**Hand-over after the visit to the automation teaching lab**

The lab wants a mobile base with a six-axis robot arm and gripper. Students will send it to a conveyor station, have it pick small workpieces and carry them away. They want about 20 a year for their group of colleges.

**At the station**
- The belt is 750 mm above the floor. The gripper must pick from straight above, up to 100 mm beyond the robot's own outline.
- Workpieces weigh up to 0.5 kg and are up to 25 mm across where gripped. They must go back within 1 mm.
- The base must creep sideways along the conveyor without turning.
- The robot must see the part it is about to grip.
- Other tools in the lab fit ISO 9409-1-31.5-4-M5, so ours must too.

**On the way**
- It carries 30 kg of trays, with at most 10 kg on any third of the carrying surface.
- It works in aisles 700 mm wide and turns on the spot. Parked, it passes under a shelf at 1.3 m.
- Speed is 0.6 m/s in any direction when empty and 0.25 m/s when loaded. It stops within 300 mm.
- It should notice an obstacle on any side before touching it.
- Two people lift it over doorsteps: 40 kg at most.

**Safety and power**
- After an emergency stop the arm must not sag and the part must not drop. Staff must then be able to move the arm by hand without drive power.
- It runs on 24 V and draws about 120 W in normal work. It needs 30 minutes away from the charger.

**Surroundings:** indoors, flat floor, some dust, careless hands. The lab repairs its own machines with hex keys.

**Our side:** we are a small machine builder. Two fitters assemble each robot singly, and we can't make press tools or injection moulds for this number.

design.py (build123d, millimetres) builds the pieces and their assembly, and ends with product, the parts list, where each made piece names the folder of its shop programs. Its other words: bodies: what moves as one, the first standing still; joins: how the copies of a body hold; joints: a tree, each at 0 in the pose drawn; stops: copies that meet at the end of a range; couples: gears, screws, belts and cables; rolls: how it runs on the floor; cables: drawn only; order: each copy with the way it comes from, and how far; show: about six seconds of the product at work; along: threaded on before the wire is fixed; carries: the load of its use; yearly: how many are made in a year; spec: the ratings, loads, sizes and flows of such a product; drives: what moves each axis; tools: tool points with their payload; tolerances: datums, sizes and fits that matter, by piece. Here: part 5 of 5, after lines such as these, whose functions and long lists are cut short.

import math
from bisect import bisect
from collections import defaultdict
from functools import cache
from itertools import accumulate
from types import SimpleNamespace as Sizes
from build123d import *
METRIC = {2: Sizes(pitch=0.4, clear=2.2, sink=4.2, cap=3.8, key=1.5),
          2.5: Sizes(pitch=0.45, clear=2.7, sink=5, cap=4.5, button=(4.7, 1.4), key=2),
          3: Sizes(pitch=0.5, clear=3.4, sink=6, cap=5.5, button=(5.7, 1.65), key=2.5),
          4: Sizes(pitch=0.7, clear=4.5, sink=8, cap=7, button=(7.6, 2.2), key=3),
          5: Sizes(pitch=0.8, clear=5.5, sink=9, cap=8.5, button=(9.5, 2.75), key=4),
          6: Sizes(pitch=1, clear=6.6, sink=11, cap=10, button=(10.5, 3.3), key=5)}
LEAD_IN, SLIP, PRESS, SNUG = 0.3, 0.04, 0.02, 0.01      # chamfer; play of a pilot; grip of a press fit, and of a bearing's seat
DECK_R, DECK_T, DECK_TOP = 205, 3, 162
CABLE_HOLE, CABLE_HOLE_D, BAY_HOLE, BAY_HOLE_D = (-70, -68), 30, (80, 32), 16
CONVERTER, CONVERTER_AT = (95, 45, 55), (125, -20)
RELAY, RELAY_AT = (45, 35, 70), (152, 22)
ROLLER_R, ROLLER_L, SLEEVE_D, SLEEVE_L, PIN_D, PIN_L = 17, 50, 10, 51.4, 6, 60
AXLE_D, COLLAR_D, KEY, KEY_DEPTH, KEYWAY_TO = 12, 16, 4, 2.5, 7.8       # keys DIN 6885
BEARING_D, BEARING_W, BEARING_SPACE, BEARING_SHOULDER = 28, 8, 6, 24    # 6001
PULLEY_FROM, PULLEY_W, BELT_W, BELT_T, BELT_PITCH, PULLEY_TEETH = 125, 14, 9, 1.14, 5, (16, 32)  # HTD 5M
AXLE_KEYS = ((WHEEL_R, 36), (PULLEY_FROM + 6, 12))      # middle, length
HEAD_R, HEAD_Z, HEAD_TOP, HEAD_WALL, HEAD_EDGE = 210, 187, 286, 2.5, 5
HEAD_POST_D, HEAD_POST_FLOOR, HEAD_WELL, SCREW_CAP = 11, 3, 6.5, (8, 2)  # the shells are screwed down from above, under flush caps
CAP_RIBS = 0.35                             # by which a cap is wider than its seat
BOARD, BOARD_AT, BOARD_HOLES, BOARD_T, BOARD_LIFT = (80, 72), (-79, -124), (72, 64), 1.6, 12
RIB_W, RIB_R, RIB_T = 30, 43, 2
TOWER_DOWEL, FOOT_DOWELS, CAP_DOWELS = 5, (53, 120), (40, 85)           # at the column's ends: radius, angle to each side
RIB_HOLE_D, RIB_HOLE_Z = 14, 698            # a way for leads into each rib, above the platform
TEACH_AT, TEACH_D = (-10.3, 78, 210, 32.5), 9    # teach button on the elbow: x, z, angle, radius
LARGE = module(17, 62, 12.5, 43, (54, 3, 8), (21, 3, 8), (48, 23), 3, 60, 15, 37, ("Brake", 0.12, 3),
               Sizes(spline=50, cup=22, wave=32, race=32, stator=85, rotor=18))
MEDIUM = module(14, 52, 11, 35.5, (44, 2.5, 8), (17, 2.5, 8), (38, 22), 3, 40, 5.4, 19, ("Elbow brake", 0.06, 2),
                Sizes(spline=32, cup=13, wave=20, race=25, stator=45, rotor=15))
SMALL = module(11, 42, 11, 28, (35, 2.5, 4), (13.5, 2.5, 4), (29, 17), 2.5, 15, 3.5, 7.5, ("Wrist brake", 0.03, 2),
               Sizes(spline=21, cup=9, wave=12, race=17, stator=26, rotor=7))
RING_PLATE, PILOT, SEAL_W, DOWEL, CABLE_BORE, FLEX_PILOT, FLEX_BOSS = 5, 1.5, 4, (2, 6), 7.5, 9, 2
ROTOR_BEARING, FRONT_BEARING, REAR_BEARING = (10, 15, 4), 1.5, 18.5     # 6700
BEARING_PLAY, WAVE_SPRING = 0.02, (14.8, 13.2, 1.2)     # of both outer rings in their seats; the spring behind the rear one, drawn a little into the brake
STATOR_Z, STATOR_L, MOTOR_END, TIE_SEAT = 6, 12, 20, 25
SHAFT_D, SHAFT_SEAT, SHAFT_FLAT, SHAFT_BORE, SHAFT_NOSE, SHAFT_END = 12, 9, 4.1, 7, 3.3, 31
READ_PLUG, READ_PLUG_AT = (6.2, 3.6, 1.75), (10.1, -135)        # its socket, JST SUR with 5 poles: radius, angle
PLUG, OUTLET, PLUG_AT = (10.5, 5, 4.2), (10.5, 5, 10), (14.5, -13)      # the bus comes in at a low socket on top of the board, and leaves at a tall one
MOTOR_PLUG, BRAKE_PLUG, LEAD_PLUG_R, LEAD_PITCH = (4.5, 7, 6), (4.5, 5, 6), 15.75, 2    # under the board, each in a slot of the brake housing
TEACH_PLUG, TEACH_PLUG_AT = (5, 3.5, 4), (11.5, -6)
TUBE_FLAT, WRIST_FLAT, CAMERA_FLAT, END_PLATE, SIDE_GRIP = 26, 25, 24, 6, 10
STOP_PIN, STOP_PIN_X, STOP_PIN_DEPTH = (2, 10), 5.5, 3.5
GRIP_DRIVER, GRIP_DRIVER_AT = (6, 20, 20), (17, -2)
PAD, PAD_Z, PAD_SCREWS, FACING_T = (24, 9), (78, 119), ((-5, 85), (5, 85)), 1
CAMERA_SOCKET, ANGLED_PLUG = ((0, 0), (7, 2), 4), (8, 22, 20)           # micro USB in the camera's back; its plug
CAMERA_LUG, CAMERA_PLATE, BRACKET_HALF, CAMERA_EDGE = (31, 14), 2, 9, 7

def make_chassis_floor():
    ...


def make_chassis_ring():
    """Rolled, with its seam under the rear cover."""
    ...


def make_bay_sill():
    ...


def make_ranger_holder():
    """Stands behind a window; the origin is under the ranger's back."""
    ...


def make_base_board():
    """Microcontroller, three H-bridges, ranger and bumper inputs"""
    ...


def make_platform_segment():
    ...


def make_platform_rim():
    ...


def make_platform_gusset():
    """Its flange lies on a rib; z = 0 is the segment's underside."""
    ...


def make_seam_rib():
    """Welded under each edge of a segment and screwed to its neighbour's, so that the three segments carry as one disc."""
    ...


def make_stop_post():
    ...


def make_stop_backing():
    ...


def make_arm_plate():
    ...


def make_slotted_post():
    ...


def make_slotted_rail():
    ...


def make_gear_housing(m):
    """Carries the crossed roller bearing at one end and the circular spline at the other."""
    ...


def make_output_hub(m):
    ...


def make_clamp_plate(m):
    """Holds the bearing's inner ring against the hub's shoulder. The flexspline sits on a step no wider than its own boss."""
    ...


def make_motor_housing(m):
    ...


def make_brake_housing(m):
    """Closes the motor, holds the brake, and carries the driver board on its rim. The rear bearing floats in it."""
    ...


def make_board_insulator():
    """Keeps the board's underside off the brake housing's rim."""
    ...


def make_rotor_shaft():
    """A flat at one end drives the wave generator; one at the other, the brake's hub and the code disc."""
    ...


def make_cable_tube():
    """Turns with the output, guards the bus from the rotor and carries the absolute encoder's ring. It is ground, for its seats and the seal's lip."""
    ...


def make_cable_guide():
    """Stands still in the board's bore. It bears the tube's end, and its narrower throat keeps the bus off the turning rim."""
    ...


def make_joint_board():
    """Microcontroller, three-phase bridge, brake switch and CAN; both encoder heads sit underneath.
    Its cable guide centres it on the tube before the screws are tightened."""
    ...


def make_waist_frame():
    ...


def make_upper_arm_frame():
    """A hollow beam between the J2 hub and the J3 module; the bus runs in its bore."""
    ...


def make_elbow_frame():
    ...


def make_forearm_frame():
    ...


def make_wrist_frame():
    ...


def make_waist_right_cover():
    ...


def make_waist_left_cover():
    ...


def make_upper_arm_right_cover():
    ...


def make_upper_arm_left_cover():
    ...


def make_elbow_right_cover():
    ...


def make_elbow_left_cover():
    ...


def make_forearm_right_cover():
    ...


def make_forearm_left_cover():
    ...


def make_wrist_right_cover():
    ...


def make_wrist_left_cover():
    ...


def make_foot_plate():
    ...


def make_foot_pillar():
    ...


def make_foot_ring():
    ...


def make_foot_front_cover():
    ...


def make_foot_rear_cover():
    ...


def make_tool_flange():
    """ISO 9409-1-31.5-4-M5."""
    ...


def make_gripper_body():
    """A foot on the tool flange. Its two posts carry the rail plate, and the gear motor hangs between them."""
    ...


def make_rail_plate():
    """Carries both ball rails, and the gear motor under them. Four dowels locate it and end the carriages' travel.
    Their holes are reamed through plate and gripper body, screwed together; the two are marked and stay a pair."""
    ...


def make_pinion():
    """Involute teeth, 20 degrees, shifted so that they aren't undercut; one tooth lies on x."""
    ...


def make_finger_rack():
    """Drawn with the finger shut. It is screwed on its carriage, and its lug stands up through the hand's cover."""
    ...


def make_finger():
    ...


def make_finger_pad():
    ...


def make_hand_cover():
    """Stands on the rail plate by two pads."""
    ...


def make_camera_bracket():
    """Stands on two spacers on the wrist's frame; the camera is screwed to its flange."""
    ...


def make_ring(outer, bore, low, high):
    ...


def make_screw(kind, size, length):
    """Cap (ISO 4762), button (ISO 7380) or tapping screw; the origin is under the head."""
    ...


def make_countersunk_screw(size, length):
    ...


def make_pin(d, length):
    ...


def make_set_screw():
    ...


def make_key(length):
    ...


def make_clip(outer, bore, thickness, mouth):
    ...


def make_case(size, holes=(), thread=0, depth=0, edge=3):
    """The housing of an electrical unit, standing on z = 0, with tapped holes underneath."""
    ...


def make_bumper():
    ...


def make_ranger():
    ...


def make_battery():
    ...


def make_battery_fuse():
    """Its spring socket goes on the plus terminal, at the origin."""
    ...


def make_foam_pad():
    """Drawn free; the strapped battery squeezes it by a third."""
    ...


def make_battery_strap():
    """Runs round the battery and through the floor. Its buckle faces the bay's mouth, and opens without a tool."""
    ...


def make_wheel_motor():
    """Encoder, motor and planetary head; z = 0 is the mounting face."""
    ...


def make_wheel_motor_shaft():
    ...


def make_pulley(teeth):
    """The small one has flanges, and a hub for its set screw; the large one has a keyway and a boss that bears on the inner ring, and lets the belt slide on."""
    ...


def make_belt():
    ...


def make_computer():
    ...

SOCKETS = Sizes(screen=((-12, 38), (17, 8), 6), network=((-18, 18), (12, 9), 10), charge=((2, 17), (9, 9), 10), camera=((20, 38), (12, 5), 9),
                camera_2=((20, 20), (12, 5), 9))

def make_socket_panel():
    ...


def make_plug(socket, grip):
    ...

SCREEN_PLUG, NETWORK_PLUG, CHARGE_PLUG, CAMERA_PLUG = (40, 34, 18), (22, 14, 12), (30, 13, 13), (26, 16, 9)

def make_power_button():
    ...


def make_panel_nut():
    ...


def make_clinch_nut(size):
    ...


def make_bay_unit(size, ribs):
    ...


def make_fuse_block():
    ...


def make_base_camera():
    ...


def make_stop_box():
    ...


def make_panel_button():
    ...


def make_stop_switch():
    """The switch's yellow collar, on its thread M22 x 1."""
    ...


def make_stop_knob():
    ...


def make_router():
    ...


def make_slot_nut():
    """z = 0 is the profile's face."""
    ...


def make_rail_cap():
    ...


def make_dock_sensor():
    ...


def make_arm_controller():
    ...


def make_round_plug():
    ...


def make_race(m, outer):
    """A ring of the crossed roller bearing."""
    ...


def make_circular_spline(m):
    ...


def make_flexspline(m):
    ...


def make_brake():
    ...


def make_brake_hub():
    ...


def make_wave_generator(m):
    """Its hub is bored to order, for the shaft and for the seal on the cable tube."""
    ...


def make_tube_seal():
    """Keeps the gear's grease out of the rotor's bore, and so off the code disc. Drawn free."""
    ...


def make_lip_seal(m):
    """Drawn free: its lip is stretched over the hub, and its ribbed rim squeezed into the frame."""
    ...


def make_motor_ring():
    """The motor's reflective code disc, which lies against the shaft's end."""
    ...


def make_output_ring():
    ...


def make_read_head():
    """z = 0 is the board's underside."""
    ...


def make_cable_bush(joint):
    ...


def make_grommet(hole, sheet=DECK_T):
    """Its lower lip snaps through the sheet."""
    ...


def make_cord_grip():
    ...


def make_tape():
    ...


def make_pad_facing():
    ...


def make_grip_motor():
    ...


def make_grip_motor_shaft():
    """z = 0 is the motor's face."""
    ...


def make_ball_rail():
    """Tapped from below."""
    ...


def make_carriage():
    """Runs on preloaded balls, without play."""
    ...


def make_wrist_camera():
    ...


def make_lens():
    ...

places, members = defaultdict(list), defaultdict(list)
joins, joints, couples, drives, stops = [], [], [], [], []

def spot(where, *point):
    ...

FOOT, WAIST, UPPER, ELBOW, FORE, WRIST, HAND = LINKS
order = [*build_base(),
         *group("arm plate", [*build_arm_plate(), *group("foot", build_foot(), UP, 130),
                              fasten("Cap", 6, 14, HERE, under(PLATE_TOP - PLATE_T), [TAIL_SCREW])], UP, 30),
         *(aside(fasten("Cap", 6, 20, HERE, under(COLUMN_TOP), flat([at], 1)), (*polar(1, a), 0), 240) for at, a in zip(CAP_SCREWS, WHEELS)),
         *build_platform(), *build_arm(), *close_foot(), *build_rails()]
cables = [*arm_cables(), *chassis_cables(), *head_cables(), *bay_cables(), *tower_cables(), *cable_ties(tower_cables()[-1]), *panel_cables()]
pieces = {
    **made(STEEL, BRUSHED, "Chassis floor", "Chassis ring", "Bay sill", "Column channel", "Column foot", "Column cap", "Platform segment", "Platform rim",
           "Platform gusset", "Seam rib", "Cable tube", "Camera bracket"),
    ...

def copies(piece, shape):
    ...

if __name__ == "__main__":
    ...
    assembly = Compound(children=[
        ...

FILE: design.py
        *copies("Base board", make_base_board()),  # Base board
        *copies("Chassis floor", make_chassis_floor()),  # Chassis floor
        *copies("Chassis ring", make_chassis_ring()),  # Chassis ring
        *copies("Bay sill", make_bay_sill()),  # Bay sill
        *copies("Ranger holder", make_ranger_holder()),  # Ranger holder
        *copies("Battery strap", make_battery_strap()),  # Battery strap
        *copies("Arm plate", make_arm_plate()),  # Arm plate
        *copies("Slotted post", make_slotted_post()),  # Slotted post
        *copies("Foot plate", make_foot_plate()),  # Foot plate
        *copies("Foot ring", make_foot_ring()),  # Foot ring
        *copies("Foot pillar", make_foot_pillar()),  # Foot pillar
        *copies("Gear housing 17", make_gear_housing(LARGE)),  # Gear housing 17
        *copies("Output hub 17", make_output_hub(LARGE)),  # Output hub 17
        *copies("Clamp plate 17", make_clamp_plate(LARGE)),  # Clamp plate 17
        *copies("Motor housing 17", make_motor_housing(LARGE)),  # Motor housing 17
        *copies("Brake housing 17", make_brake_housing(LARGE)),  # Brake housing 17
        *copies("Rotor shaft", make_rotor_shaft()),  # Rotor shaft
        *copies("Cable tube", make_cable_tube()),  # Cable tube
        *copies("Cable guide", make_cable_guide()),  # Cable guide
        *copies("Joint board", make_joint_board()),  # Joint board
        *copies("Platform segment", make_platform_segment()),  # Platform segment
        *copies("Platform rim", make_platform_rim()),  # Platform rim
        *copies("Platform gusset", make_platform_gusset()),  # Platform gusset
        *copies("Stop post", make_stop_post()),  # Stop post
        *copies("Stop backing", make_stop_backing()),  # Stop backing
        *copies("Waist frame", make_waist_frame()),  # Waist frame
        *copies("Upper arm frame", make_upper_arm_frame()),  # Upper arm frame
        *copies("Elbow frame", make_elbow_frame()),  # Elbow frame
        *copies("Forearm frame", make_forearm_frame()),  # Forearm frame
        *copies("Wrist frame", make_wrist_frame()),  # Wrist frame
        *copies("Waist left cover", make_waist_left_cover()),  # Waist left cover
        *copies("Waist right cover", make_waist_right_cover()),  # Waist right cover
        *copies("Gear housing 14", make_gear_housing(MEDIUM)),  # Gear housing 14
        *copies("Output hub 14", make_output_hub(MEDIUM)),  # Output hub 14
        *copies("Clamp plate 14", make_clamp_plate(MEDIUM)),  # Clamp plate 14
        *copies("Motor housing 14", make_motor_housing(MEDIUM)),  # Motor housing 14
        *copies("Brake housing 14", make_brake_housing(MEDIUM)),  # Brake housing 14
        *copies("Upper arm right cover", make_upper_arm_right_cover()),  # Upper arm right cover
        *copies("Upper arm left cover", make_upper_arm_left_cover()),  # Upper arm left cover
        *copies("Gear housing 11", make_gear_housing(SMALL)),  # Gear housing 11
        *copies("Output hub 11", make_output_hub(SMALL)),  # Output hub 11
        *copies("Clamp plate 11", make_clamp_plate(SMALL)),  # Clamp plate 11
        *copies("Motor housing 11", make_motor_housing(SMALL)),  # Motor housing 11
        *copies("Brake housing 11", make_brake_housing(SMALL)),  # Brake housing 11
        *copies("Elbow left cover", make_elbow_left_cover()),  # Elbow left cover
        *copies("Elbow right cover", make_elbow_right_cover()),  # Elbow right cover
        *copies("Forearm right cover", make_forearm_right_cover()),  # Forearm right cover
        *copies("Forearm left cover", make_forearm_left_cover()),  # Forearm left cover
        *copies("Wrist left cover", make_wrist_left_cover()),  # Wrist left cover
        *copies("Wrist right cover", make_wrist_right_cover()),  # Wrist right cover
        *copies("Camera bracket", make_camera_bracket()),  # Camera bracket
        *copies("Gripper body", make_gripper_body()),  # Gripper body
        *copies("Pinion", make_pinion()),  # Pinion
        *copies("Rail plate", make_rail_plate()),  # Rail plate
        *copies("Seam rib", make_seam_rib()),  # Seam rib
        *copies("Board insulator", make_board_insulator()),  # Board insulator
        *copies("Finger rack", make_finger_rack()),  # Finger rack
        *copies("Finger pad", make_finger_pad()),  # Finger pad
        *copies("Finger", make_finger()),  # Finger
        *copies("Tool flange", make_tool_flange()),  # Tool flange
        *copies("Hand cover", make_hand_cover()),  # Hand cover
        *copies("Foot front cover", make_foot_front_cover()),  # Foot front cover
        *copies("Foot rear cover", make_foot_rear_cover()),  # Foot rear cover
        *copies("Slotted rail", make_slotted_rail()),  # Slotted rail
        *copies("Clinch nut M6", make_clinch_nut(6)),  # Clinch nut M6
        *copies("Grommet 30", make_grommet(CABLE_HOLE_D)),  # Grommet 30
        *copies("Grommet 16", make_grommet(BAY_HOLE_D)),  # Grommet 16
        *copies("Grommet 14", make_grommet(RIB_HOLE_D, RIB_T)),  # Grommet 14
        *copies("Cord grip", make_cord_grip()),  # Cord grip
        *copies("Axle bearing outer ring", make_ring(BEARING_D, 17.7, 0, BEARING_W)),  # Axle bearing outer ring
        *copies("Axle bearing inner ring", make_ring(17.1, AXLE_D, 0, BEARING_W)),  # Axle bearing inner ring
        *copies("Wheel motor", make_wheel_motor()),  # Wheel motor
        *copies("Wheel motor shaft", make_wheel_motor_shaft()),  # Wheel motor shaft
        *copies("Motor pulley", make_pulley(PULLEY_TEETH[0])),  # Motor pulley
        *copies("Axle pulley", make_pulley(PULLEY_TEETH[1])),  # Axle pulley
        *copies("Belt", make_belt()),  # Belt
        *copies("Key 4x36", make_key(AXLE_KEYS[0][1])),  # Key 4x36
        *copies("Key 4x12", make_key(AXLE_KEYS[1][1])),  # Key 4x12
        *copies("Set screw M4x6", make_set_screw()),  # Set screw M4x6
        *copies("E-clip", make_clip(18.5, 9, 1.1, 7.6)),  # E-clip
        *copies("Keeper washer", make_ring(12, 4.3, 0, 1)),  # Keeper washer
        *copies("Roller pin", make_pin(PIN_D, PIN_L)),  # Roller pin
        *copies("Wheel washer", make_ring(15, 5.3, 0, 1.2)),  # Wheel washer
        *copies("Clinch nut M4", make_clinch_nut(4)),  # Clinch nut M4
        *copies("Head spacer", make_ring(10, 4.5, 0, HEAD_Z - DECK_TOP)),  # Head spacer
        *copies("Board standoff", make_ring(4.2, 3, 0, BOARD_LIFT)),  # Board standoff
        *copies("Power button", make_power_button()),  # Power button
        *copies("Button nut", make_panel_nut()),  # Button nut
        *copies("Clinch nut M3", make_clinch_nut(3)),  # Clinch nut M3
        *copies("Screw cap", make_pin(SCREW_CAP[0] + CAP_RIBS, SCREW_CAP[1])),  # Screw cap
        *copies("Computer", make_computer()),  # Computer
        *copies("Socket panel", make_socket_panel()),  # Socket panel
        *copies("Arm converter", make_bay_unit(CONVERTER, 9)),  # Arm converter
        *copies("Safety relay", make_bay_unit(RELAY, 3)),  # Safety relay
        *copies("Bumper", make_bumper()),  # Bumper
        *copies("Ranger", make_ranger()),  # Ranger
        *copies("Battery", make_battery()),  # Battery
        *copies("Battery fuse", make_battery_fuse()),  # Battery fuse
        *copies("Foam pad", make_foam_pad()),  # Foam pad
        *copies("Fuse block", make_fuse_block()),  # Fuse block
        *copies("Base camera", make_base_camera()),  # Base camera
        *copies("Screen plug", make_plug(SOCKETS.screen, SCREEN_PLUG)),  # Screen plug
        *copies("Network plug", make_plug(SOCKETS.network, NETWORK_PLUG)),  # Network plug
        *copies("Charge plug", make_plug(SOCKETS.charge, CHARGE_PLUG)),  # Charge plug
        *copies("Camera plug", make_plug(SOCKETS.camera, CAMERA_PLUG)),  # Camera plug
        *copies("Arm controller", make_arm_controller()),  # Arm controller
        *copies("Crossed roller outer ring 17", make_race(LARGE, True)),  # Crossed roller outer ring 17
        *copies("Crossed roller inner ring 17", make_race(LARGE, False)),  # Crossed roller inner ring 17
        *copies("Circular spline 17", make_circular_spline(LARGE)),  # Circular spline 17
        *copies("Flexspline 17", make_flexspline(LARGE)),  # Flexspline 17
        *copies("Wave generator 17", make_wave_generator(LARGE)),  # Wave generator 17
        *copies("Stator 17", make_ring(LARGE.stator[0] - SLIP, LARGE.stator[1], -STATOR_Z - STATOR_L, -STATOR_Z)),  # Stator 17
        *copies("Rotor 17", make_ring(LARGE.stator[1] - 0.8, SHAFT_D + SLIP, 2 - STATOR_Z - STATOR_L, -STATOR_Z - 2)),  # Rotor 17
        *copies("Rotor bearing outer ring", make_ring(ROTOR_BEARING[1], 12.4, -ROTOR_BEARING[2], 0)),  # Rotor bearing outer ring
        *copies("Rotor bearing inner ring", make_ring(12.3, ROTOR_BEARING[0], -ROTOR_BEARING[2], 0)),  # Rotor bearing inner ring
        *copies("Brake", make_brake()),  # Brake
        *copies("Brake hub", make_brake_hub()),  # Brake hub
        *copies("Elbow brake", make_brake()),  # Elbow brake
        *copies("Elbow brake hub", make_brake_hub()),  # Elbow brake hub
        *copies("Wrist brake", make_brake()),  # Wrist brake
        *copies("Wrist brake hub", make_brake_hub()),  # Wrist brake hub
        *copies("Tube seal", make_tube_seal()),  # Tube seal
        *copies("Read head", make_read_head()),  # Read head
        *copies("Encoder socket", make_case(READ_PLUG, edge=0.5)),  # Encoder socket
        *copies("Motor encoder ring", make_motor_ring()),  # Motor encoder ring
        *copies("Output encoder ring", make_output_ring()),  # Output encoder ring
        *copies("Wave spring", make_ring(*WAVE_SPRING[:2], -WAVE_SPRING[2], 0)),  # Wave spring
        *copies("Motor socket", make_case(MOTOR_PLUG, edge=0.5)),  # Motor socket
        *copies("Brake socket", make_case(BRAKE_PLUG, edge=0.5)),  # Brake socket
        *copies("Teach socket", make_case(TEACH_PLUG, edge=0.5)),  # Teach socket
        *copies("Dowel 2x10", make_pin(*STOP_PIN)),  # Dowel 2x10
        *copies("Dowel 5x8", make_pin(TOWER_DOWEL, 8)),  # Dowel 5x8
        *copies("Dowel 5x20", make_pin(TOWER_DOWEL, 20)),  # Dowel 5x20
        *copies("Reset button", make_panel_button()),  # Reset button
        *copies("Release button", make_panel_button()),  # Release button
        *copies("Camera spacer", make_ring(5, METRIC[2.5].clear, 0, CAMERA_LUG[0] - CAMERA_FLAT)),  # Camera spacer
        *copies("Grip driver", make_case(GRIP_DRIVER, edge=1)),  # Grip driver
        *copies("Ball rail", make_ball_rail()),  # Ball rail
        *copies("Carriage", make_carriage()),  # Carriage
        *copies("Bus socket", make_case(PLUG, edge=0.5)),  # Bus socket
        *copies("Outlet socket", make_case(OUTLET, edge=0.5)),  # Outlet socket
        *copies("Dowel 2x6", make_pin(*DOWEL)),  # Dowel 2x6
        *copies("Lip seal 17", make_lip_seal(LARGE)),  # Lip seal 17
        *copies("Stop box", make_stop_box()),  # Stop box
        *copies("Stop switch", make_stop_switch()),  # Stop switch
        *copies("Stop knob", make_stop_knob()),  # Stop knob
        *copies("Router", make_router()),  # Router
        *copies("Teach button", make_pin(TEACH_D - 0.1, 6.5)),  # Teach button
        *copies("Warning tape", make_tape()),  # Warning tape
        *copies("Cable bush 6", make_cable_bush(3)),  # Cable bush 6
        *copies("Crossed roller outer ring 14", make_race(MEDIUM, True)),  # Crossed roller outer ring 14
        *copies("Crossed roller inner ring 14", make_race(MEDIUM, False)),  # Crossed roller inner ring 14
        *copies("Circular spline 14", make_circular_spline(MEDIUM)),  # Circular spline 14
        *copies("Flexspline 14", make_flexspline(MEDIUM)),  # Flexspline 14
        *copies("Wave generator 14", make_wave_generator(MEDIUM)),  # Wave generator 14
        *copies("Stator 14", make_ring(MEDIUM.stator[0] - SLIP, MEDIUM.stator[1], -STATOR_Z - STATOR_L, -STATOR_Z)),  # Stator 14
        *copies("Rotor 14", make_ring(MEDIUM.stator[1] - 0.8, SHAFT_D + SLIP, 2 - STATOR_Z - STATOR_L, -STATOR_Z - 2)),  # Rotor 14
        *copies("Lip seal 14", make_lip_seal(MEDIUM)),  # Lip seal 14
        *copies("Cable bush 13.5", make_cable_bush(1)),  # Cable bush 13.5
        *copies("Crossed roller outer ring 11", make_race(SMALL, True)),  # Crossed roller outer ring 11
        *copies("Crossed roller inner ring 11", make_race(SMALL, False)),  # Crossed roller inner ring 11
        *copies("Circular spline 11", make_circular_spline(SMALL)),  # Circular spline 11
        *copies("Flexspline 11", make_flexspline(SMALL)),  # Flexspline 11
        *copies("Wave generator 11", make_wave_generator(SMALL)),  # Wave generator 11
        *copies("Stator 11", make_ring(SMALL.stator[0] - SLIP, SMALL.stator[1], -STATOR_Z - STATOR_L, -STATOR_Z)),  # Stator 11
        *copies("Rotor 11", make_ring(SMALL.stator[1] - 0.8, SHAFT_D + SLIP, 2 - STATOR_Z - STATOR_L, -STATOR_Z - 2)),  # Rotor 11
        *copies("Lip seal 11", make_lip_seal(SMALL)),  # Lip seal 11
        *copies("Cable bush 12.5", make_cable_bush(2)),  # Cable bush 12.5
        *copies("Cable bush 14", make_cable_bush(4)),  # Cable bush 14
        *copies("Wrist camera", make_wrist_camera()),  # Wrist camera
        *copies("Lens", make_lens()),  # Lens
        *copies("Angled plug", make_plug(CAMERA_SOCKET, ANGLED_PLUG)),  # Angled plug
        *copies("Grip motor", make_grip_motor()),  # Grip motor
        *copies("Grip motor shaft", make_grip_motor_shaft()),  # Grip motor shaft
        *copies("Pad facing", make_pad_facing()),  # Pad facing
        *copies("Cable bush 3.5", make_cable_bush(5)),  # Cable bush 3.5
        *copies("Round plug", make_round_plug()),  # Round plug
        *copies("Rail cap", make_rail_cap()),  # Rail cap
        *copies("Slot nut", make_slot_nut()),  # Slot nut
        *copies("Washer M5", make_ring(10, 5.3, 0, 1)),  # Washer M5
        *copies("Dock sensor", make_dock_sensor()),  # Dock sensor
        *copies("Button screw M2.5x5", make_screw("Button", 2.5, 5)),  # Button screw M2.5x5
        *copies("Button screw M2.5x6", make_screw("Button", 2.5, 6)),  # Button screw M2.5x6
        *copies("Button screw M2.5x8", make_screw("Button", 2.5, 8)),  # Button screw M2.5x8
        *copies("Button screw M2.5x14", make_screw("Button", 2.5, 14)),  # Button screw M2.5x14
        *copies("Button screw M3x6", make_screw("Button", 3, 6)),  # Button screw M3x6
        *copies("Button screw M3x8", make_screw("Button", 3, 8)),  # Button screw M3x8
        *copies("Button screw M3x10", make_screw("Button", 3, 10)),  # Button screw M3x10
        *copies("Button screw M3x12", make_screw("Button", 3, 12)),  # Button screw M3x12
        *copies("Button screw M4x6", make_screw("Button", 4, 6)),  # Button screw M4x6
        *copies("Button screw M4x8", make_screw("Button", 4, 8)),  # Button screw M4x8
        *copies("Button screw M4x12", make_screw("Button", 4, 12)),  # Button screw M4x12
        *copies("Button screw M5x6", make_screw("Button", 5, 6)),  # Button screw M5x6
        *copies("Button screw M5x12", make_screw("Button", 5, 12)),  # Button screw M5x12
        *copies("Button screw M5x25", make_screw("Button", 5, 25)),  # Button screw M5x25
        *copies("Button screw M6x12", make_screw("Button", 6, 12)),  # Button screw M6x12
        *copies("Cap screw M2x4", make_screw("Cap", 2, 4)),  # Cap screw M2x4
        *copies("Cap screw M2x6", make_screw("Cap", 2, 6)),  # Cap screw M2x6
        *copies("Cap screw M2x8", make_screw("Cap", 2, 8)),  # Cap screw M2x8
        *copies("Cap screw M2.5x8", make_screw("Cap", 2.5, 8)),  # Cap screw M2.5x8
        *copies("Cap screw M2.5x10", make_screw("Cap", 2.5, 10)),  # Cap screw M2.5x10
        *copies("Cap screw M2.5x12", make_screw("Cap", 2.5, 12)),  # Cap screw M2.5x12
        *copies("Cap screw M2.5x16", make_screw("Cap", 2.5, 16)),  # Cap screw M2.5x16
        *copies("Cap screw M2.5x35", make_screw("Cap", 2.5, 35)),  # Cap screw M2.5x35
        *copies("Cap screw M3x8", make_screw("Cap", 3, 8)),  # Cap screw M3x8
        *copies("Cap screw M3x10", make_screw("Cap", 3, 10)),  # Cap screw M3x10
        *copies("Cap screw M3x12", make_screw("Cap", 3, 12)),  # Cap screw M3x12
        *copies("Cap screw M3x16", make_screw("Cap", 3, 16)),  # Cap screw M3x16
        *copies("Cap screw M3x35", make_screw("Cap", 3, 35)),  # Cap screw M3x35
        *copies("Cap screw M4x6", make_screw("Cap", 4, 6)),  # Cap screw M4x6
        *copies("Cap screw M4x10", make_screw("Cap", 4, 10)),  # Cap screw M4x10
        *copies("Cap screw M4x35", make_screw("Cap", 4, 35)),  # Cap screw M4x35
        *copies("Cap screw M5x16", make_screw("Cap", 5, 16)),  # Cap screw M5x16
        *copies("Cap screw M5x20", make_screw("Cap", 5, 20)),  # Cap screw M5x20
        *copies("Cap screw M5x65", make_screw("Cap", 5, 65)),  # Cap screw M5x65
        *copies("Cap screw M6x14", make_screw("Cap", 6, 14)),  # Cap screw M6x14
        *copies("Cap screw M6x20", make_screw("Cap", 6, 20)),  # Cap screw M6x20
        *copies("Countersunk screw M5x10", make_countersunk_screw(5, 10)),  # Countersunk screw M5x10
        *copies("Tapping screw 2.9x9.5", make_screw("Tapping", 2.9, 9.5)),  # Tapping screw 2.9x9.5
        *copies("Tapping screw 2.9x13", make_screw("Tapping", 2.9, 13)),  # Tapping screw 2.9x13
    ])

product = {
    "name": "Mobile manipulator: omnidirectional base with six-axis arm",
    "yearly": 20,
    "pieces": pieces,
    "bodies": dict(members),
    "joins": joins,
    "joints": joints,
    "stops": stops,
    "couples": couples,
    "drives": drives,
    "tolerances": {"together": [["Gripper body", "Rail plate"]]},
    "tools": [{"on": "Tool flange-1", "at": spot(HAND, 0, 0, PAD_Z[1] - 15), "payload_kg": 0.5}],
    # The base moves in any direction. Sideways, wheel 2 rolls; wheels 1 and 3 turn at half its rate while their rollers spin
    "rolls": {"along": [0, 1, 0], "wheels": [["wheel 2", *(f"Roller-{k}" for k in range(7, 13))]]},
    "cables": cables,
    "order": order,
    "show": [{"move": {"roll": 300, "wheel 1": -143, "wheel 3": -143, "grip": 110}, "seconds": 1.2},
             {"move": {"J2": 95, "J3": -40, "J5": -10, "J6": 90}, "seconds": 1.6},
             {"move": {"grip": -20}, "seconds": 0.9},
             {"move": {"J1": -100, "J2": 45, "J3": -65, "J4": 80, "J5": -30, "J6": -60}, "seconds": 1.6},
             {"move": {"J1": 0, "J2": 0, "J3": 0, "J4": 0, "J5": 0, "J6": 0}, "seconds": 1.6},
             {"move": {"roll": 0, "wheel 1": 0, "wheel 3": 0}, "seconds": 1.2}],       # the base drives only with the arm folded
    "carries": [{"on": ["Platform segment-1"], "newtons": 100}],       # a third of the base's payload of 30 kg
    "spec": {"grams": 32000, "volts": 24, "watts": 120, "mates": [["Tool flange-1", "PCD 31.5"]]},
}
